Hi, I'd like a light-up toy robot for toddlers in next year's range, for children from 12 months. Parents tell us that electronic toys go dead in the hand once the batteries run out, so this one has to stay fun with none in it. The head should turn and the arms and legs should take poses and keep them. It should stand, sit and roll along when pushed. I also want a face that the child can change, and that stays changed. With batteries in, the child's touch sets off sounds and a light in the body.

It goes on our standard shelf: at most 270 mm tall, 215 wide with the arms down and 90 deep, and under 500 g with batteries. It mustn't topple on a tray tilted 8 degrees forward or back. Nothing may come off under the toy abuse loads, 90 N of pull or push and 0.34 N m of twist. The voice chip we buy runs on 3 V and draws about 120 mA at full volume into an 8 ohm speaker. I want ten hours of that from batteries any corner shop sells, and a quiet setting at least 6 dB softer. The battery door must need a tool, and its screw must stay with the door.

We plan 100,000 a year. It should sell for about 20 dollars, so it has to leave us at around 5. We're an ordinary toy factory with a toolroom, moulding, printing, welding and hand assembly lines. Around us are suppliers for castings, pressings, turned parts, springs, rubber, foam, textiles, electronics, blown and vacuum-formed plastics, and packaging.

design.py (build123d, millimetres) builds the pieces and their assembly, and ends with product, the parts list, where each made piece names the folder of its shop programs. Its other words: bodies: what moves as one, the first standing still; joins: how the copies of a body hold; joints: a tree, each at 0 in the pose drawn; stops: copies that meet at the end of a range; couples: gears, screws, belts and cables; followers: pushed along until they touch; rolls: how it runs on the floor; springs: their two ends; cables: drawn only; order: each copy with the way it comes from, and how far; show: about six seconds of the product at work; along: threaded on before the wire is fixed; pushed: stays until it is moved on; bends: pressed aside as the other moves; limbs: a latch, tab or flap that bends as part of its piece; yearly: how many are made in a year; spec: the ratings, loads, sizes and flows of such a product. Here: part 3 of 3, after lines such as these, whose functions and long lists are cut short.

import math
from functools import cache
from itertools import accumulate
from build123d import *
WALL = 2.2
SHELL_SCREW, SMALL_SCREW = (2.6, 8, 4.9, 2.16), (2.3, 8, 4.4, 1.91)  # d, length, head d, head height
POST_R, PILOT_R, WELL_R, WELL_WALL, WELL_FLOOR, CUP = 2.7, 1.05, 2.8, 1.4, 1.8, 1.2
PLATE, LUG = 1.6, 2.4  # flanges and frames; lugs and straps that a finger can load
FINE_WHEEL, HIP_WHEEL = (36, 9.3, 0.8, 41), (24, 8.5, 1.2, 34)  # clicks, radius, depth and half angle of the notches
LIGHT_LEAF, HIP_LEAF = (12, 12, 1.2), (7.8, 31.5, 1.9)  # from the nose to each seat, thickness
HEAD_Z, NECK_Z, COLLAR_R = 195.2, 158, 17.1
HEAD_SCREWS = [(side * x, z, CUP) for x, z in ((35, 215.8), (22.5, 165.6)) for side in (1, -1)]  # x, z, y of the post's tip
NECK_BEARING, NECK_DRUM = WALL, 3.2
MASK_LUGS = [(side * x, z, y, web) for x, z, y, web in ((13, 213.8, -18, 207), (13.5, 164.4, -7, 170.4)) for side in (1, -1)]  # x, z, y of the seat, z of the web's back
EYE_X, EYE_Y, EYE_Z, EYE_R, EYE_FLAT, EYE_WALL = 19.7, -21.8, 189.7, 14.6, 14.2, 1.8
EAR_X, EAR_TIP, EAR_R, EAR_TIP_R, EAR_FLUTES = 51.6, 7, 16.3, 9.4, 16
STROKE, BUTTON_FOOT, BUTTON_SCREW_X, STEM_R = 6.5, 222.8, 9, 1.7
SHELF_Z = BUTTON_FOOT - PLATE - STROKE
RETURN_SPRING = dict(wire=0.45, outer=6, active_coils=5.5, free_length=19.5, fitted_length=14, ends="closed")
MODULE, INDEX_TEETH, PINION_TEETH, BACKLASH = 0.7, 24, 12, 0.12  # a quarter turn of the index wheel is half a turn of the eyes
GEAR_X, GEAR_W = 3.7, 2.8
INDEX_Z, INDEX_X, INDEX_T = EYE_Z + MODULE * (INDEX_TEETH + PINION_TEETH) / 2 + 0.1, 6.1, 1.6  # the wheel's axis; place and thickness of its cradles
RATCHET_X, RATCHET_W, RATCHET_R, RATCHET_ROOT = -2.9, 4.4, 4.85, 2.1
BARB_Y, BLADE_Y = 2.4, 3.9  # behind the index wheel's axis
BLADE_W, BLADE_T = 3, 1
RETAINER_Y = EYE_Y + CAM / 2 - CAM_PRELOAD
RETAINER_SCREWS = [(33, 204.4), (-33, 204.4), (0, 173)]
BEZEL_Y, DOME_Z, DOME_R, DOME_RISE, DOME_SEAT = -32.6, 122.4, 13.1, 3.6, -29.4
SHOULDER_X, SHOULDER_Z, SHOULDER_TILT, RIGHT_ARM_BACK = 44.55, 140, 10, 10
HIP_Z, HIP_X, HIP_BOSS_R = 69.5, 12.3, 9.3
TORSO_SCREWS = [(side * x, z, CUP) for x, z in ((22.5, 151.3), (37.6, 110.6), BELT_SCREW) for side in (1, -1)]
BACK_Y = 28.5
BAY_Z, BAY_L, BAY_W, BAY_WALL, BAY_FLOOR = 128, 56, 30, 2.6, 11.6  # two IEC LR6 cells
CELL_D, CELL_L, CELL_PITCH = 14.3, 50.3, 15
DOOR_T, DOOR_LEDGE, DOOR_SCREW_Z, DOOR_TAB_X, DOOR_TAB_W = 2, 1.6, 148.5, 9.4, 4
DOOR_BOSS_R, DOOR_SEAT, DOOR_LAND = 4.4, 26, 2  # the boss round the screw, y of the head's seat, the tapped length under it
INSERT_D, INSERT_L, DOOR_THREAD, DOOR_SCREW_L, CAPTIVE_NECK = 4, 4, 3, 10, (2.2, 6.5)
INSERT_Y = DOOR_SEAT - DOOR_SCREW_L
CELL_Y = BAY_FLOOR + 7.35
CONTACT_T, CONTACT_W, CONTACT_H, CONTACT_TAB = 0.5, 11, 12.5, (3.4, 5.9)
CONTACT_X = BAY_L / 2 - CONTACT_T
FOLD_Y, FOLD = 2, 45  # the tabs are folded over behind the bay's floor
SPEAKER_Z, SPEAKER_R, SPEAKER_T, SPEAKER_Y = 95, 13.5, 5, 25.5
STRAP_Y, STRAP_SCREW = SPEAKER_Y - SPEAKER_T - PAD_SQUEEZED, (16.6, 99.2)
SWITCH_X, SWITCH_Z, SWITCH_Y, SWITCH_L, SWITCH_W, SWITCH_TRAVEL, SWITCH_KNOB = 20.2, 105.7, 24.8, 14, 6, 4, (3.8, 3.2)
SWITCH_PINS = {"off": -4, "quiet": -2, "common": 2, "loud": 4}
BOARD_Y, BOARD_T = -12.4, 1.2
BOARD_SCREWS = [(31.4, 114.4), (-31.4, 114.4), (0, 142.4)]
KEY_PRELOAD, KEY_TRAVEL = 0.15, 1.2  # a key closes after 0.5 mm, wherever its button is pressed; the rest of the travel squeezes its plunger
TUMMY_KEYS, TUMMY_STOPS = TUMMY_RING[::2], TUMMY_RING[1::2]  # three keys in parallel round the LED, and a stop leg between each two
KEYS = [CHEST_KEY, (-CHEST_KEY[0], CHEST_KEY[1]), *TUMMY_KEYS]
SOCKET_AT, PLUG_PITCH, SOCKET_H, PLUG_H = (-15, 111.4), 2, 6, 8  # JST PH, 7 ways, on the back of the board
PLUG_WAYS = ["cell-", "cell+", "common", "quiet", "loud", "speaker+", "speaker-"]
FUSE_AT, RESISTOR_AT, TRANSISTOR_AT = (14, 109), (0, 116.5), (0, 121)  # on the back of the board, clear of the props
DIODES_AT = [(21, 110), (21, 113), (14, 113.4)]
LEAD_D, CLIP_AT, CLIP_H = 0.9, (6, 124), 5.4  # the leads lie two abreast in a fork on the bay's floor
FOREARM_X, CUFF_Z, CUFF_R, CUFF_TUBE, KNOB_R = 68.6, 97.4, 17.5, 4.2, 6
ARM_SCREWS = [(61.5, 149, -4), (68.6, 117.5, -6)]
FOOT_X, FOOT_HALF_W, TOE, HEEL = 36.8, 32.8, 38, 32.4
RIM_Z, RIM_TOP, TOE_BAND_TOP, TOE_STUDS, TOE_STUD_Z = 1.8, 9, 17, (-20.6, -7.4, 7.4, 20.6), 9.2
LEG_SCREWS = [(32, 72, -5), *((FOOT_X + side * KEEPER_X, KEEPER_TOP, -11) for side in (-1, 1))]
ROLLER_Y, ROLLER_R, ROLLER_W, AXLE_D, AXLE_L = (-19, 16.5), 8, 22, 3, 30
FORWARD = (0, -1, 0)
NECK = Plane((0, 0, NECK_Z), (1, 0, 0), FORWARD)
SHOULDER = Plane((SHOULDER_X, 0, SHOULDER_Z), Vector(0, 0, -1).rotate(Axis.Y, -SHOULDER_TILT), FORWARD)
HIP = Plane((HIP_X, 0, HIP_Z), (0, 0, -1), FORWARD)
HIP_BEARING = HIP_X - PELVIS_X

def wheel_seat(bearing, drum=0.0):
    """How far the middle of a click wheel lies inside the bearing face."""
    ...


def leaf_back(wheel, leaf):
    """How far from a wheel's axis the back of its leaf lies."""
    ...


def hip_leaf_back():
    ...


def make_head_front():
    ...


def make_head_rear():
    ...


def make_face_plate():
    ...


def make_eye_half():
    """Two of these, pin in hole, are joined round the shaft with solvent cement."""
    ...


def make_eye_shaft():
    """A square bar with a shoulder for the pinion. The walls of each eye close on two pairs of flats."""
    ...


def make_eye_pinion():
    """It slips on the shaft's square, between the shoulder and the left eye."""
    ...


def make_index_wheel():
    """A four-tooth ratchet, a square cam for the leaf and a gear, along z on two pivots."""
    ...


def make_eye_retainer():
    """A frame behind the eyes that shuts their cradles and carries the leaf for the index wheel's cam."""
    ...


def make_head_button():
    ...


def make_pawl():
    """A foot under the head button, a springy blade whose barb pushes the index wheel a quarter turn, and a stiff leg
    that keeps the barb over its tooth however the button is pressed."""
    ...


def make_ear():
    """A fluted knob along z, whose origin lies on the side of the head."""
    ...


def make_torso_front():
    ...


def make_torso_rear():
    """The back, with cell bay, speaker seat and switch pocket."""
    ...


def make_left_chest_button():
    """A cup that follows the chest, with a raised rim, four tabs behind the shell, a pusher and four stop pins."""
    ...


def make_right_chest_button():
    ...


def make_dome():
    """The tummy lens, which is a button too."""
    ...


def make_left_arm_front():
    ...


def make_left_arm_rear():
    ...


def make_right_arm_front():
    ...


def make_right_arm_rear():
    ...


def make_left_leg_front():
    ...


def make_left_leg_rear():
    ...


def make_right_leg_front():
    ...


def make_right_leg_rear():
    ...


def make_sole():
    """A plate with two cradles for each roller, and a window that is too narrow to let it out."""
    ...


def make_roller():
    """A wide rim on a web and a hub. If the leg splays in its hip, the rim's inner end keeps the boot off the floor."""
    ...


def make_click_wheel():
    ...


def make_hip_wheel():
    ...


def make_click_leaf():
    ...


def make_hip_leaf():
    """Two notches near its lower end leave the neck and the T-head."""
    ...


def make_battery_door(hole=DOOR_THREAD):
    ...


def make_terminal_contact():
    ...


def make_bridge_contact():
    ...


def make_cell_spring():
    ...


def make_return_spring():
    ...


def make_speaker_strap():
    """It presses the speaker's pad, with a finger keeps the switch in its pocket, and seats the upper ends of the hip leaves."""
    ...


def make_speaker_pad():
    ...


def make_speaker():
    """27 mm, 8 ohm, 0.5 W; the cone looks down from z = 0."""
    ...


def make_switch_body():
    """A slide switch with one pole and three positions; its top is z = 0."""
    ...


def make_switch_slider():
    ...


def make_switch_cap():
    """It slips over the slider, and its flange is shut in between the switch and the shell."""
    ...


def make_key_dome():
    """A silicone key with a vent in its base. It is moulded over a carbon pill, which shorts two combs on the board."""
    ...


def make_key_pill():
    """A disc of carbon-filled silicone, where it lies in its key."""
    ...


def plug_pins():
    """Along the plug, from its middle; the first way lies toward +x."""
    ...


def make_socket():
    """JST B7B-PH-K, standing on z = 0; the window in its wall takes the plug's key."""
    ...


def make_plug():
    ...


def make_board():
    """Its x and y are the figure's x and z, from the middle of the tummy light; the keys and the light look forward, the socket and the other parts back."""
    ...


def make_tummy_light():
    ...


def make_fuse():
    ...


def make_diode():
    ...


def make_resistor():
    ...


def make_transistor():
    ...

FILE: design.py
def pan_screw(d, length, head_d, head_h, point):
    with BuildPart() as screw:
        with BuildSketch(Plane.XZ):
            Polygon(
                (0, -length), (d / 2 - point[0], -length), (d / 2, point[1] - length), (d / 2, 0), (head_d / 2, 0),
                (head_d / 2, head_h * 0.55), (head_d / 3, head_h), (0, head_h), align=None,
            )
        revolve(axis=Axis.Z)
        with Locations((0, 0, head_h)):
            Box(d, 0.6, head_h, mode=Mode.SUBTRACT)
            Box(0.6, d, head_h, mode=Mode.SUBTRACT)
    return screw.part


def make_shell_screw():
    return pan_screw(*SHELL_SCREW, (1.05, 2.1))


def make_small_screw():
    return pan_screw(*SMALL_SCREW, (0.9, 1.8))


def make_door_screw():
    """A captive M3 x 10, whose shank is waisted under the head."""
    neck_d, neck_l = CAPTIVE_NECK
    with BuildPart() as screw:
        add(pan_screw(DOOR_THREAD, DOOR_SCREW_L, 5.6, 2.4, (0.35, 0.35)))
        with BuildSketch():
            Circle(2)
            Circle(neck_d / 2, mode=Mode.SUBTRACT)
        extrude(amount=-neck_l, mode=Mode.SUBTRACT)
    return screw.part


def make_door_insert():
    with BuildPart() as insert:
        with BuildSketch():
            Circle(INSERT_D / 2)
            Circle(DOOR_THREAD / 2, mode=Mode.SUBTRACT)
        extrude(amount=-INSERT_L)
    return insert.part


def make_axle():
    with BuildPart() as axle:
        Cylinder(AXLE_D / 2, AXLE_L, align=(Align.CENTER, Align.CENTER, Align.MIN))
        chamfer(axle.edges().filter_by(GeomType.CIRCLE), 0.2)
    return axle.part


def make_cell():
    radius, body = CELL_D / 2, CELL_L - 1.2
    with BuildPart() as cell:
        with BuildSketch(Plane.XZ):
            Polygon(
                (0, 0), (radius - 0.4, 0), (radius, 0.5), (radius, body - 0.5),
                (radius - 0.4, body), (2.55, body), (2.55, CELL_L), (0, CELL_L), align=None,
            )
        revolve(axis=Axis.Z)
    return cell.part


# ------------------------------------------------------------------ places

SIDES = {"left": 1, "right": -1}
FROM_BEHIND, FROM_FRONT = Rot(-90, 0, 0), Rot(90, 0, 0)  # a screw's or a part's z looks back, or forward
ARM_REACH = 130  # the pivot has no stop of its own; here a raised arm meets the head
HIP_RANGE, SITTING = (-91, 90), -90  # nor has the hip: the knee meets the belt just past the sitting click, and the calf the back plate


def on_side(frame, side):
    """A joint's frame on the left (1) or on the right (-1)."""
    origin, axis = (Vector(side * v.X, v.Y, v.Z) for v in (frame.origin, frame.y_dir))
    return Plane(origin, axis.cross(Vector(FORWARD)), FORWARD)


def wheel_place(frame, bearing, drum=0.0):
    return frame.location * Pos(0, -wheel_seat(bearing, drum), 0) * Rot(-90, 0, 0)


def leaf_place(frame, bearing, drum=0.0):
    return frame.location * Pos(0, -wheel_seat(bearing, drum), -leaf_back(FINE_WHEEL, LIGHT_LEAF))


def hip_leaf_place(side):
    return Plane((side * (HIP_X - wheel_seat(HIP_BEARING)), hip_leaf_back(), HIP_Z), (0, 0, 1), FORWARD).location


def screw_places(screws, side=1):
    return [Pos(side * x, y + WELL_FLOOR, z) * FROM_BEHIND for x, z, y in screws]


def contact_place(x, z):
    return Plane((x, BAY_FLOOR, z), (0, 0, 1), (-1, 0, 0)).location


def board_back(x, z):
    return Pos(x, BOARD_Y, z) * FROM_BEHIND


RIGHT_SHOULDER = on_side(SHOULDER, -1)
RIGHT_ARM = RIGHT_SHOULDER.location * Rot(0, -RIGHT_ARM_BACK, 0) * RIGHT_SHOULDER.location.inverse()
UPPER_CELL, LOWER_CELL = BAY_Z + CELL_PITCH / 2, BAY_Z - CELL_PITCH / 2
SWITCH_PLACE = Pos(SWITCH_X, SWITCH_Y, SWITCH_Z) * FROM_BEHIND
SWITCH_ON = SWITCH_PLACE * Pos(SWITCH_TRAVEL / 2, 0, 0)
SOCKET_PLACE = Pos(SOCKET_AT[0], BOARD_Y, SOCKET_AT[1]) * FROM_BEHIND
KEY_PLACES = [Pos(x, BOARD_Y - BOARD_T, z) * FROM_FRONT for x, z in KEYS]
ROLLERS = [(side * FOOT_X, y, ROLLER_R) for side in (1, -1) for y in ROLLER_Y]

if __name__ == "__main__":
    shell_screw, small_screw, axle, cell, cell_spring = make_shell_screw(), make_small_screw(), make_axle(), make_cell(), make_cell_spring()
    key_pill = make_key_pill()
    assembly = Compound(children=[
        Location() * make_torso_rear(),  # Torso rear-1
        Location() * make_torso_front(),  # Torso front-1
        Location() * make_left_chest_button(),  # Left chest button-1
        Location() * make_right_chest_button(),  # Right chest button-1
        Location() * make_dome(),  # Dome-1
        Pos(0, BOARD_Y, DOME_Z) * FROM_FRONT * make_board(),  # Board-1
        *[place * make_key_dome() for place in KEY_PLACES],  # Key dome
        *[place * key_pill for place in KEY_PLACES],  # Key pill
        SOCKET_PLACE * make_socket(),  # Socket-1
        SOCKET_PLACE * make_plug(),  # Plug-1
        Pos(0, BOARD_Y - BOARD_T, DOME_Z) * FROM_FRONT * make_tummy_light(),  # Tummy light-1
        board_back(*FUSE_AT) * make_fuse(),  # Fuse-1
        *[board_back(*at) * make_diode() for at in DIODES_AT],  # Diode
        board_back(*RESISTOR_AT) * make_resistor(),  # Resistor-1
        board_back(*TRANSISTOR_AT) * make_transistor(),  # Transistor-1
        Pos(0, SPEAKER_Y, SPEAKER_Z) * FROM_FRONT * make_speaker(),  # Speaker-1
        Pos(0, SPEAKER_Y - SPEAKER_T, SPEAKER_Z) * FROM_FRONT * make_speaker_pad(),  # Speaker pad-1
        Location() * make_speaker_strap(),  # Speaker strap-1
        SWITCH_PLACE * make_switch_body(),  # Switch body-1
        SWITCH_ON * make_switch_slider(),  # Switch slider-1
        SWITCH_ON * make_switch_cap(),  # Switch cap-1
        *[contact_place(BAY_L / 2, z) * make_terminal_contact() for z in (UPPER_CELL, LOWER_CELL)],  # Terminal contact
        contact_place(-CONTACT_X, BAY_Z) * make_bridge_contact(),  # Bridge contact-1
        Pos(-CONTACT_X, CELL_Y, UPPER_CELL) * Rot(0, 90, 0) * cell_spring,  # Cell spring-1
        Pos(CONTACT_X, CELL_Y, LOWER_CELL) * Rot(0, -90, 0) * cell_spring,  # Cell spring-2
        Pos(CONTACT_X - CELL_L, CELL_Y, UPPER_CELL) * Rot(0, 90, 0) * cell,  # Cell-1
        Pos(CELL_L - CONTACT_X, CELL_Y, LOWER_CELL) * Rot(0, -90, 0) * cell,  # Cell-2
        Location() * make_battery_door(),  # Battery door-1
        Pos(0, INSERT_Y, DOOR_SCREW_Z) * FROM_FRONT * make_door_insert(),  # Door insert-1
        Pos(0, DOOR_SEAT, DOOR_SCREW_Z) * FROM_BEHIND * make_door_screw(),  # Door screw-1
        leaf_place(NECK, NECK_BEARING, NECK_DRUM) * make_click_leaf(),  # Click leaf-1
        *[leaf_place(on_side(SHOULDER, side), WALL) * make_click_leaf() for side in (1, -1)],  # Click leaf
        *[hip_leaf_place(side) * make_hip_leaf() for side in (1, -1)],  # Hip leaf
        Location() * make_head_rear(),  # Head rear-1
        Location() * make_head_front(),  # Head front-1
        Location() * make_face_plate(),  # Face plate-1
        Location() * make_eye_retainer(),  # Eye retainer-1
        Pos(0, EYE_Y, EYE_Z) * make_eye_shaft(),  # Eye shaft-1
        Pos(GEAR_X, EYE_Y, EYE_Z) * Plane.YZ.location * make_eye_pinion(),  # Eye pinion-1
        Pos(0, EYE_Y, INDEX_Z) * Plane.YZ.location * make_index_wheel(),  # Index wheel-1
        *[Pos(side * EYE_X, EYE_Y, EYE_Z) * Rot(turn, 0, 0) * make_eye_half() for turn in (0, 180) for side in (1, -1)],  # Eye half
        Location() * make_head_button(),  # Head button-1
        Location() * make_pawl(),  # Pawl-1
        Pos(0, 0, SHELF_Z) * make_return_spring(),  # Return spring-1
        *[Pos(side * EAR_X, 0, HEAD_Z) * Rot(0, side * 90, 0) * make_ear() for side in (1, -1)],  # Ear
        wheel_place(NECK, NECK_BEARING, NECK_DRUM) * make_click_wheel(),  # Click wheel-1
        Location() * make_left_arm_front(),  # Left arm front-1
        Location() * make_left_arm_rear(),  # Left arm rear-1
        wheel_place(SHOULDER, WALL) * make_click_wheel(),  # Click wheel-2
        RIGHT_ARM * make_right_arm_front(),  # Right arm front-1
        RIGHT_ARM * make_right_arm_rear(),  # Right arm rear-1
        RIGHT_ARM * wheel_place(RIGHT_SHOULDER, WALL) * make_click_wheel(),  # Click wheel-3
        Location() * make_left_leg_front(),  # Left leg front-1
        Location() * make_left_leg_rear(),  # Left leg rear-1
        Location() * make_right_leg_front(),  # Right leg front-1
        Location() * make_right_leg_rear(),  # Right leg rear-1
        *[wheel_place(on_side(HIP, side), HIP_BEARING) * make_hip_wheel() for side in (1, -1)],  # Hip wheel
        *[Pos(side * FOOT_X, 0, 0) * make_sole() for side in (1, -1)],  # Sole
        *[Pos(*at) * Rot(0, 90, 0) * make_roller() for at in ROLLERS],  # Roller
        *[Pos(*at) * Rot(0, 90, 0) * Pos(0, 0, -AXLE_L / 2) * axle for at in ROLLERS],  # Axle
        *[place * shell_screw for place in screw_places(TORSO_SCREWS + HEAD_SCREWS)],  # Shell screw
        *[place * shell_screw for place in screw_places(ARM_SCREWS)],  # Shell screw
        *[RIGHT_ARM * place * shell_screw for place in screw_places(ARM_SCREWS, -1)],  # Shell screw
        *[place * shell_screw for side in (1, -1) for place in screw_places(LEG_SCREWS, side)],  # Shell screw
        *[Pos(x, BOARD_Y, z) * FROM_BEHIND * small_screw for x, z in BOARD_SCREWS],  # Small screw
        *[Pos(side * STRAP_SCREW[0], STRAP_Y - LUG, STRAP_SCREW[1]) * FROM_FRONT * small_screw for side in (1, -1)],  # Small screw
        *[Pos(x, y + LUG, z) * FROM_BEHIND * small_screw for x, z, y, _ in MASK_LUGS],  # Small screw
        *[Pos(x, RETAINER_Y + PLATE, z) * FROM_BEHIND * small_screw for x, z in RETAINER_SCREWS],  # Small screw
        *[Pos(side * BUTTON_SCREW_X, 0, BUTTON_FOOT - PLATE) * Rot(180, 0, 0) * small_screw for side in (1, -1)],  # Small screw
    ])


# ------------------------------------------------------------------ product


def copies(name, *numbers):
    return [f"{name}-{n}" for n in numbers]


def made(name, material, finish, **more):
    return {name: {"folder": name.lower().replace(" ", "_"), "material": material, "finish": finish, **more}}


def put(what, way=None, travel=40, **more):
    return {"put": [what] if isinstance(what, str) else what, **({"from": list(way), "travel": travel} if way else {}), **more}


def hinge(name, on, moves, at, axis, **more):
    return {"name": name, "type": "hinge", "on": on, "moves": moves, "at": list(at), "axis": list(axis), **more}


def slide(name, on, moves, at, axis, travel, **more):
    return {"name": name, "type": "slide", "on": on, "moves": moves, "at": list(at), "axis": list(axis), "range": [0, travel], **more}


def wire(colour, way, layer, side, *start):
    """A 28 AWG lead of the harness. start: its places and headings from a terminal in the rear shell on. It passes the
    fork in that layer and on that side, and hangs in a bight under its way of the plug, so that the chest lifts about 40 mm clear."""
    pin = plug_pins()[PLUG_WAYS.index(way)]
    x, y, z = SOCKET_AT[0] + pin, BAY_FLOOR - 2.5 - layer * (LEAD_D + 0.05), CLIP_AT[1] + side * (LEAD_D / 2 + 0.02)
    stops = [
        *start, ((CLIP_AT[0] + 3, y, z), INWARD), ((-8, y, z), INWARD), ((SOCKET_AT[0] - 1 + pin / 2, y, 116), DOWN), ((x, 8, 105), DOWN),
        ((x, 4, 101), FORWARD), ((x, 0, 106), UP), ((x, BOARD_Y + PLUG_H, SOCKET_AT[1]), FORWARD),
    ]
    return {"d": LEAD_D, "finish": f"{colour} plastic", "through": [["torso", list(at), list(heading)] for at, heading in stops]}


RED, ORANGE, GREEN, BLUE, WHITE = "#e3222b plastic", "#f5671e plastic", "#84cc34 plastic", "#2fb2e4 plastic", "white plastic"
POM, BACK, UP, DOWN, INWARD = "acetal (POM)", (0, 1, 0), (0, 0, 1), (0, 0, -1), (-1, 0, 0)
SLIDE_SWITCH = "slide switch 1P3T 30 V 0.5 A, 14 x 6"
TORSO_SCREW_COPIES, HEAD_SCREW_COPIES = copies("Shell screw", *range(1, 7)), copies("Shell screw", *range(7, 11))
ARM_SCREW_COPIES = {"left": copies("Shell screw", 11, 12), "right": copies("Shell screw", 13, 14)}
LEG_SCREW_COPIES = {"left": copies("Shell screw", 15, 16, 17), "right": copies("Shell screw", 18, 19, 20)}
BOARD_SCREW_COPIES, STRAP_SCREW_COPIES = copies("Small screw", 1, 2, 3), copies("Small screw", 4, 5)
MASK_SCREW_COPIES = copies("Small screw", 6, 7, 8, 9)
RETAINER_SCREW_COPIES, PAWL_SCREW_COPIES = copies("Small screw", 10, 11, 12), copies("Small screw", 13, 14)
LIMBS = [(name, name.title(), k, side) for k, (name, side) in enumerate(SIDES.items(), 1)]
ROLLER_NAMES = [f"{side} {end} roller" for side in SIDES for end in ("toe", "heel")]
BUTTONS = {"left chest button": "Left chest button-1", "right chest button": "Right chest button-1", "tummy button": "Dome-1"}
KEY_COPIES, PILL_COPIES = (copies(name, *range(1, len(KEYS) + 1)) for name in ("Key dome", "Key pill"))
BACK_PARTS = ["Fuse-1", *copies("Diode", 1, 2, 3), "Resistor-1", "Transistor-1"]
ARM_AT_HEAD = {"left": (-ARM_REACH, ARM_REACH), "right": (RIGHT_ARM_BACK - ARM_REACH, RIGHT_ARM_BACK + ARM_REACH)}
SWITCH_PIN_Y = STRAP_Y - 3
TAB_WAY = Vector(FORWARD).rotate(Axis.Z, -FOLD)
TAB_END = Vector(CONTACT_X + CONTACT_T / 2, BAY_FLOOR - FOLD_Y - 0.3, 0) + TAB_WAY * (CONTACT_TAB[1] - FOLD_Y - 0.3)
BLADE_ROOT, BLADE_BEND = BUTTON_FOOT - PLATE - 0.5, 6

product = {
    "name": "Lights and sounds toddler robot",
    "yearly": 100000,
    "pieces": {
        **made("Torso rear", "ABS", RED), **made("Torso front", "ABS", RED), **made("Battery door", "ABS", RED),
        **made("Head rear", "ABS", RED), **made("Head front", "ABS", RED),
        **made("Face plate", "ABS", ORANGE), **made("Head button", "ABS", ORANGE), **made("Ear", "ABS", ORANGE),
        **made("Left chest button", "ABS", ORANGE), **made("Right chest button", "ABS", ORANGE), **made("Switch cap", "ABS", ORANGE),
        **made("Dome", "PC", "#e6c619 plastic"),  # the lens is tinted and translucent
        **made("Eye half", "ABS", WHITE), **made("Eye shaft", "PA6", WHITE),  # halves 1 and 2 are printed with open eyes, 3 and 4 with laughing ones
        **made("Index wheel", "PA6", WHITE), **made("Eye pinion", POM, WHITE),
        **made("Eye retainer", POM, WHITE, flexible=True),  # only its leaf is a spring
        **made("Pawl", POM, WHITE),
        **made("Left arm front", "ABS", GREEN), **made("Left arm rear", "ABS", GREEN),
        **made("Right arm front", "ABS", GREEN), **made("Right arm rear", "ABS", GREEN),
        **made("Left leg front", "ABS", BLUE), **made("Left leg rear", "ABS", BLUE),
        **made("Right leg front", "ABS", BLUE), **made("Right leg rear", "ABS", BLUE),
        **made("Sole", "ABS", BLUE), **made("Roller", "ABS", BLUE),
        **made("Click wheel", "PA6", WHITE), **made("Hip wheel", "PA6", WHITE),
        **made("Click leaf", POM, WHITE, flexible=True), **made("Hip leaf", POM, WHITE, flexible=True),
        **made("Board", "FR4", "green plastic"), **made("Key dome", "silicone", "light grey rubber"),
        **made("Speaker strap", "ABS", WHITE), **made("Speaker pad", "foam", "black foam"),
        **made("Terminal contact", "brass C260", "nickel", set=True), **made("Bridge contact", "brass C260", "nickel", set=True),
        **made("Cell spring", "spring steel", "nickel"), **made("Return spring", "stainless steel 304", "stainless steel"),
        "Speaker": {"bought": "speaker 27 mm 8 ohm 0.5 W", "material": "steel", "finish": "zinc steel", "grams": 6},
        "Switch body": {"bought": SLIDE_SWITCH, "material": "steel", "finish": "nickel", "grams": 0.9},
        "Switch slider": {"bought": SLIDE_SWITCH, "material": POM, "finish": "black plastic", "grams": 0.1},
        "Key pill": {"bought": "conductive carbon contact pill 3 x 0.6, under 100 ohm", "material": "silicone", "finish": "black rubber", "grams": 0.005},
        "Socket": {"bought": "JST B7B-PH-K header, 7 ways, 2 A", "material": "PA6", "finish": WHITE, "grams": 0.35},
        "Plug": {"bought": "JST PHR-7 plug with crimp contacts, 2 A", "material": "PA6", "finish": WHITE, "grams": 0.4},
        "Tummy light": {"bought": "yellow LED PLCC-2, 3.5 x 2.8, 2 V", "material": "PA6", "finish": WHITE, "grams": 0.03},
        "Fuse": {"bought": "resettable fuse 1812, holds 0.5 A, 6 V", "material": "FR4", "finish": "green plastic", "grams": 0.03},
        "Diode": {"bought": "Schottky diode SOD-123, 1 A", "material": "PA6", "finish": "black plastic", "grams": 0.01},
        "Resistor": {"bought": "resistor 1206, 15 ohm 0.25 W", "material": "FR4", "finish": "black plastic", "grams": 0.01},
        "Transistor": {"bought": "NPN transistor SOT-23, 0.5 A", "material": "PA6", "finish": "black plastic", "grams": 0.01},
        "Cell": {"bought": "CELL AA"},
        "Axle": {"bought": f"ISO2338 {AXLE_D}x{AXLE_L}"},
        "Shell screw": {"bought": "TAPPING 2.6x8"},
        "Small screw": {"bought": "TAPPING 2.3x8"},
        "Door screw": {
            "bought": "captive pan head screw M3x10", "material": "steel", "finish": "zinc steel", "grams": 0.8,
            "threads": [{"male": True, "d": DOOR_THREAD, "pitch": 0.5, "from": [0, 0, -CAPTIVE_NECK[1]], "to": [0, 0, -DOOR_SCREW_L]}],
        },
        "Door insert": {"bought": "INSERT M3x4"},
    },
    "bodies": {
        "torso": ["Torso rear-1", "Torso front-1"],
        "head": [
            "Head rear-1", "Head front-1", "Face plate-1", "Eye retainer-1", "Return spring-1",
            "Click wheel-1", *HEAD_SCREW_COPIES, *MASK_SCREW_COPIES, *RETAINER_SCREW_COPIES,
        ],
        "head button": ["Head button-1", "Pawl-1", *PAWL_SCREW_COPIES],
        "index wheel": ["Index wheel-1"],
        "eyes": ["Eye shaft-1", "Eye pinion-1", *copies("Eye half", 1, 2, 3, 4)],
        **{f"{name} ear": [f"Ear-{k}"] for name, _, k, _ in LIMBS},
        **{
            f"{name} arm": [f"{Name} arm front-1", f"{Name} arm rear-1", f"Click wheel-{k + 1}", *ARM_SCREW_COPIES[name]]
            for name, Name, k, _ in LIMBS
        },
        **{
            f"{name} leg": [
                f"{Name} leg front-1", f"{Name} leg rear-1", f"Hip wheel-{k}", f"Sole-{k}",
                *copies("Axle", 2 * k - 1, 2 * k), *LEG_SCREW_COPIES[name],
            ]
            for name, Name, k, _ in LIMBS
        },
        **{name: [f"Roller-{k}"] for k, name in enumerate(ROLLER_NAMES, 1)},
        **{name: [copy] for name, copy in BUTTONS.items()},
        "switch": ["Switch slider-1", "Switch cap-1"],
    },
    "joins": [
        ["Eye half-1", "Eye half-3", "glue"], ["Eye half-2", "Eye half-4", "glue"],
        # The squares carry the torque, and the press only takes up their play. Ribs in the torso keep the fine wheels
        # on, and the hip wheels keep each other on.
        ["Click wheel-1", "Head front-1", "press"],
        *[[f"Click wheel-{k + 1}", f"{Name} arm front-1", "press"] for _, Name, k, _ in LIMBS],
        *[[f"Hip wheel-{k}", f"{Name} leg front-1", "press"] for _, Name, k, _ in LIMBS],
        *[[key, "Board-1", "press"] for key in KEY_COPIES],
        *[[key, pill, "overmould"] for key, pill in zip(KEY_COPIES, PILL_COPIES)],
        ["Socket-1", "Board-1", "solder"], ["Plug-1", "Socket-1", "press"],  # the contacts grip the pins
        *[[part, "Board-1", "solder"] for part in ("Tummy light-1", *BACK_PARTS)],
        *[[part, "Torso rear-1", "stake"] for part in ("Terminal contact-1", "Terminal contact-2", "Bridge contact-1")],  # folded tabs
        ["Door insert-1", "Torso rear-1", "press"],  # knurled, and pressed in hot
        ["Cell spring-1", "Bridge contact-1", "solder"], ["Cell spring-2", "Terminal contact-2", "solder"],
        ["Speaker pad-1", "Speaker-1", "glue"],  # self-adhesive
    ],
    "joints": [
        hinge("neck", "torso", "head", NECK.origin, UP, holds_by=["Click leaf-1", "Click wheel-1"]),
        slide("head button", "head", "head button", (0, 0, BUTTON_FOOT + 5), DOWN, STROKE),
        hinge("index wheel", "head", "index wheel", (0, EYE_Y, INDEX_Z), (-1, 0, 0), holds_by=["Eye retainer-1", "Index wheel-1"]),
        hinge("eyes", "head", "eyes", (0, EYE_Y, EYE_Z), (-1, 0, 0)),
        *[hinge(f"{name} ear", "head", f"{name} ear", (side * EAR_X, 0, HEAD_Z), (1, 0, 0)) for name, _, _, side in LIMBS],
        *[
            hinge(
                f"{name} shoulder", "torso", f"{name} arm", on_side(SHOULDER, side).origin, on_side(SHOULDER, side).y_dir * -side,
                range=list(ARM_AT_HEAD[name]), holds_by=[f"Click leaf-{k + 1}", f"Click wheel-{k + 1}"],
            )
            for name, _, k, side in LIMBS
        ],
        *[
            hinge(
                f"{name} hip", "torso", f"{name} leg", (side * HIP_X, 0, HIP_Z), (1, 0, 0), range=list(HIP_RANGE),
                lifted=True, holds_by=[f"Hip leaf-{k}", f"Hip wheel-{k}"],
            )
            for name, _, k, side in LIMBS
        ],
        *[hinge(name, name.split()[0] + " leg", name, at, (1, 0, 0)) for name, at in zip(ROLLER_NAMES, ROLLERS)],
        *[slide(name, "torso", name, (x, -25, z), BACK, KEY_TRAVEL) for name, (x, z) in zip(BUTTONS, [*KEYS[:2], (0, DOME_Z)])],
        slide("switch", "torso", "switch", SWITCH_ON.position, (-1, 0, 0), SWITCH_TRAVEL, holds_by=["Switch body-1", "Switch slider-1"]),
    ],
    "stops": [
        {"joint": "head button", "at": 0, "between": ["Head button-1", "Head rear-1"]},
        {"joint": "head button", "at": STROKE, "between": ["Pawl-1", "Head rear-1"]},
        *[
            {"joint": f"{name} shoulder", "at": at, "between": [f"{Name} arm {half}-1", part]}
            for name, Name, _, _ in LIMBS
            for at, half, part in zip(ARM_AT_HEAD[name], ("rear", "front"), ("Head rear-1", "Face plate-1"))
        ],
        *[
            {"joint": f"{name} hip", "at": at, "between": [f"{Name} leg {half}-1", f"Torso {half}-1"]}
            for name, Name, _, _ in LIMBS
            for at, half in zip(HIP_RANGE, ("front", "rear"))
        ],
        *[
            {"joint": name, "at": at, "between": [copy, other]}
            for name, copy in BUTTONS.items()
            for at, other in ((0, "Torso front-1"), (KEY_TRAVEL, "Board-1"))
        ],
        *[{"joint": "switch", "at": at, "between": ["Switch slider-1", "Switch body-1"]} for at in (0, SWITCH_TRAVEL)],
    ],
    # Going down, the pawl's barb pushes the index wheel a quarter turn, and its gear turns the eyes over. Coming up,
    # the blade bends aside over the next tooth, while the retainer's leaf holds the square cam.
    "limbs": [{
        "name": "pawl blade", "of": "Pawl-1", "box": [[RATCHET_X - 3, EYE_Y, INDEX_Z], [RATCHET_X + 3, EYE_Y + 7, BLADE_ROOT]],
        "at": [RATCHET_X, EYE_Y + BLADE_Y + BLADE_T, BLADE_ROOT], "axis": [1, 0, 0], "range": [0, BLADE_BEND],
    }],
    "followers": [{"joint": "index wheel", "between": ["Index wheel-1", "pawl blade"], "pushed": True}],
    "couples": [{"follows": "eyes", "drive": "index wheel", "ratio": -INDEX_TEETH / PINION_TEETH, "between": ["Eye pinion-1", "Index wheel-1"]}],
    "bends": [
        *[[f"Click leaf-{k}", f"Click wheel-{k}"] for k in (1, 2, 3)],
        *[[f"Hip leaf-{k}", f"Hip wheel-{k}"] for k in (1, 2)],
        ["Eye retainer-1", "Index wheel-1"],
        *[[key, button] for key, button in zip(KEY_COPIES, ["Left chest button-1", "Right chest button-1", *["Dome-1"] * len(TUMMY_KEYS)])],
    ],
    "springs": [
        {"copy": "Return spring-1", "from": ["head", [0, 0, SHELF_Z]], "to": ["head button", [0, 0, SHELF_Z + RETURN_SPRING["fitted_length"]]]},
        *[
            {"copy": f"Cell spring-{k}", "from": ["torso", [side * CONTACT_X, CELL_Y, z]], "to": ["torso", [side * (CELL_L - CONTACT_X), CELL_Y, z]]}
            for k, side, z in ((1, -1, UPPER_CELL), (2, 1, LOWER_CELL))
        ],
    ],
    "rolls": {"along": list(FORWARD), "wheels": [[name, f"Roller-{k}"] for k, name in enumerate(ROLLER_NAMES, 1)]},
    # Supply: one rail of 3 V from two AA cells; 120 mA while it speaks, 350 mA in peaks. All seven leads end in one keyed
    # plug on the board. Plus goes through the board's resettable fuse to the switch's common. The switch cuts it (off) or
    # gives it back on the quiet or the loud lead, each of which feeds the rail through a Schottky diode. The speaker's plus
    # hangs on the rail through 15 ohm, which the loud lead bypasses through a third diode. The voice chip reads the keys,
    # and drives the tummy LED and, through a transistor, the speaker. There is no motor.
    "cables": [
        wire("red", "cell+", 0, 1, (TAB_END + Vector(0, 0, UPPER_CELL), TAB_WAY), ((18, 5, 129), (-1, 0.3, -1))),
        wire("black", "cell-", 1, 1, (TAB_END + Vector(0, 0, LOWER_CELL), TAB_WAY), ((18, 4.5, 123), (-1, 0.2, 0.4))),
        *[
            wire(colour, way, layer, side, ((SWITCH_X + SWITCH_PINS[way], SWITCH_PIN_Y, SWITCH_Z), FORWARD), ((x, y, 115), UP))
            for colour, way, layer, side, x, y in (
                ("orange", "quiet", 2, -1, 16, 7), ("brown", "common", 2, 1, 17.2, 6.4), ("yellow", "loud", 3, 1, 18.4, 5.8),
            )
        ],
        *[
            wire(
                "white", way, layer, -1, ((x, SPEAKER_Y - 3.2, SPEAKER_Z - 9.6), FORWARD), ((x + 4, y, SPEAKER_Z - 9), (1, 0, 0.3)),
                ((10 + layer, y - 1, 100), (0.1, -0.3, 1)), ((13.6 + layer, 7 - layer, 115), UP),
            )
            for way, layer, x, y in (("speaker+", 1, 3, 14.4), ("speaker-", 0, -3, 13.2))
        ],
    ],
    "order": [
        {
            "group": "eyes",
            "steps": [put("Eye shaft-1"), put("Eye pinion-1", (1, 0, 0)), put(copies("Eye half", 1, 2), FORWARD), put(copies("Eye half", 3, 4), BACK)],
        },
        {"group": "gears", "steps": [put("@eyes"), put("Index wheel-1", UP, 10)]},  # meshed with the eyes' seam upright and a flat of the cam to the back
        {"group": "mask", "steps": [put("Face plate-1"), put("@gears", BACK), put("Eye retainer-1", BACK), put(RETAINER_SCREW_COPIES, BACK)]},
        {"group": "face", "steps": [put("Head front-1"), put("@mask", BACK), put(MASK_SCREW_COPIES, BACK)]},
        {"group": "plunger", "steps": [put("Head button-1"), put("Pawl-1", DOWN), put(PAWL_SCREW_COPIES, DOWN), put("Return spring-1", DOWN)]},

        {
            "group": "head",
            "steps": [
                put("Head rear-1"), put(copies("Ear", 1, 2), FORWARD), put("@plunger", FORWARD),
                put("@face", FORWARD), put(HEAD_SCREW_COPIES, BACK, 50), put("Click wheel-1", DOWN, 10),
            ],
        },
        *[
            {
                "group": f"{name} arm",
                "steps": [
                    put(f"{Name} arm front-1"), put(f"{Name} arm rear-1", way), put(ARM_SCREW_COPIES[name], way),
                    put(f"Click wheel-{k + 1}", -on_side(SHOULDER, side).y_dir, 10),
                ],
            }
            for (name, Name, k, side), way in zip(LIMBS, (BACK, Vector(BACK).rotate(Axis((0, 0, 0), RIGHT_SHOULDER.y_dir), -RIGHT_ARM_BACK)))
        ],
        *[{"group": name, "steps": [put(f"Roller-{k}"), put(f"Axle-{k}", (1, 0, 0), AXLE_L)]} for k, name in enumerate(ROLLER_NAMES, 1)],
        *[
            {"group": f"{name} sole", "steps": [put(f"Sole-{k}"), put(f"@{name} toe roller", UP, 20), put(f"@{name} heel roller", UP, 20)]}
            for name, _, k, _ in LIMBS
        ],
        *[
            {
                "group": f"{name} leg",
                "steps": [
                    put(f"{Name} leg front-1"), put(f"@{name} sole", BACK), put(f"{Name} leg rear-1", BACK),
                    put(LEG_SCREW_COPIES[name], BACK, 50), put(f"Hip wheel-{k}", (-side, 0, 0), 10),
                ],
            }
            for name, Name, k, side in LIMBS
        ],
        *[{"group": f"key {k}", "steps": [put(pill), put(key, FORWARD, 10)]} for k, (key, pill) in enumerate(zip(KEY_COPIES, PILL_COPIES), 1)],
        {"group": "keys", "steps": [put("Board-1"), put("Tummy light-1", FORWARD, 10), put(BACK_PARTS, BACK, 10), put("Socket-1", BACK, 10), *[put(f"@key {k}", FORWARD, 10) for k in range(1, len(KEYS) + 1)]]},
        {  # the leads are soldered in the rear shell and pressed into their fork; the plug goes in just before the chest goes on
            "group": "chest",
            "steps": [put("Torso front-1"), put(list(BUTTONS.values()), BACK), put("@keys", BACK), put(BOARD_SCREW_COPIES, BACK), put("Plug-1", BACK, 10)],
        },
        {"group": "bridge", "steps": [put("Bridge contact-1"), put("Cell spring-1", (1, 0, 0), 10)]},
        {"group": "minus", "steps": [put("Terminal contact-2"), put("Cell spring-2", (-1, 0, 0), 10)]},
        {"group": "switch", "steps": [put(["Switch body-1", "Switch slider-1"]), put("Switch cap-1", BACK, 10)]},
        put("Torso rear-1"),
        put("Terminal contact-1", BACK, 25), put("@minus", BACK, 25), put("@bridge", BACK, 25),
        put("Door insert-1", FORWARD, 30), put("@switch", FORWARD), put("Speaker-1", FORWARD), put("Speaker pad-1", FORWARD),
        put("Speaker strap-1", FORWARD), put(STRAP_SCREW_COPIES, FORWARD),
        put(copies("Click leaf", 1, 2, 3), FORWARD), put(copies("Hip leaf", 1, 2), FORWARD),
        put("@head", FORWARD), put("@left arm", FORWARD), put("@right arm", FORWARD), put("@left leg", FORWARD, 60), put("@right leg", FORWARD, 60),
        put("@chest", FORWARD), put(TORSO_SCREW_COPIES, BACK),
        put(copies("Cell", 1, 2), BACK, 25),
        put(
            "Battery door-1", turn={"at": [0, BACK_Y - WALL, BAY_Z - BAY_W / 2 - DOOR_LEDGE], "axis": [-1, 0, 0], "angle": 15},
            path=[[0, 0.6, 2.2], [0, 20, 0]],
        ),
        put("Door screw-1", BACK, 15),
    ],
    "show": [
        {"move": {"tummy button": KEY_TRAVEL}, "seconds": 0.3},
        {"move": {"tummy button": 0}, "light": True, "seconds": 0.3},
        {
            "move": {"head button": STROKE, "neck": 40, "left shoulder": 100, "right shoulder": -30, "left ear": 180, "right ear": 180},
            "seconds": 2.2, "steady": True,
        },
        {"move": {"head button": STROKE / 2, "pawl blade": BLADE_BEND, "left chest button": KEY_TRAVEL}, "seconds": 0.2},
        {"move": {"head button": 0, "left chest button": 0, "right chest button": KEY_TRAVEL}, "seconds": 0.2},
        {"move": {"pawl blade": 0, "right chest button": 0, "neck": -40, "left shoulder": -30, "right shoulder": 110}, "seconds": 1.1},
        {"move": {"neck": 0, "left shoulder": 80, "right shoulder": 90, "roll": 80}, "seconds": 1},
        {"move": {"left hip": SITTING, "right hip": SITTING}, "seconds": 0.9},
        {"move": {"left hip": 0, "right hip": 0, "left shoulder": 0, "right shoulder": 0}, "seconds": 0.9},
    ],
    # The loads are those of the abuse tests for toys: 90 N of pull or push, and 0.34 N m of twist.
    "spec": {
        "grams": 390, "volts": 3, "size": [None, None, 241],
        "loads": [
            {"on": "Left arm front-1", "newtons": 90, "way": list(DOWN), "at": [FOREARM_X, 0, CUFF_Z]},
            {"on": "Left leg front-1", "newtons": 90, "way": list(DOWN), "at": [FOOT_X, 0, RIM_TOP]},
            {"on": "Head front-1", "newtons": 90, "way": list(UP), "at": [0, 0, BUTTON_FOOT]},
            {"on": "Face plate-1", "newtons": 90, "way": list(BACK), "at": [0, -36, EYE_Z]},
            *[{"joint": name, "newtons": 90} for name in ("head button", "tummy button", "left chest button")],
            *[{"joint": name, "newton_metres": 0.34} for name in ("left shoulder", "left hip")],
        ],
    },
}
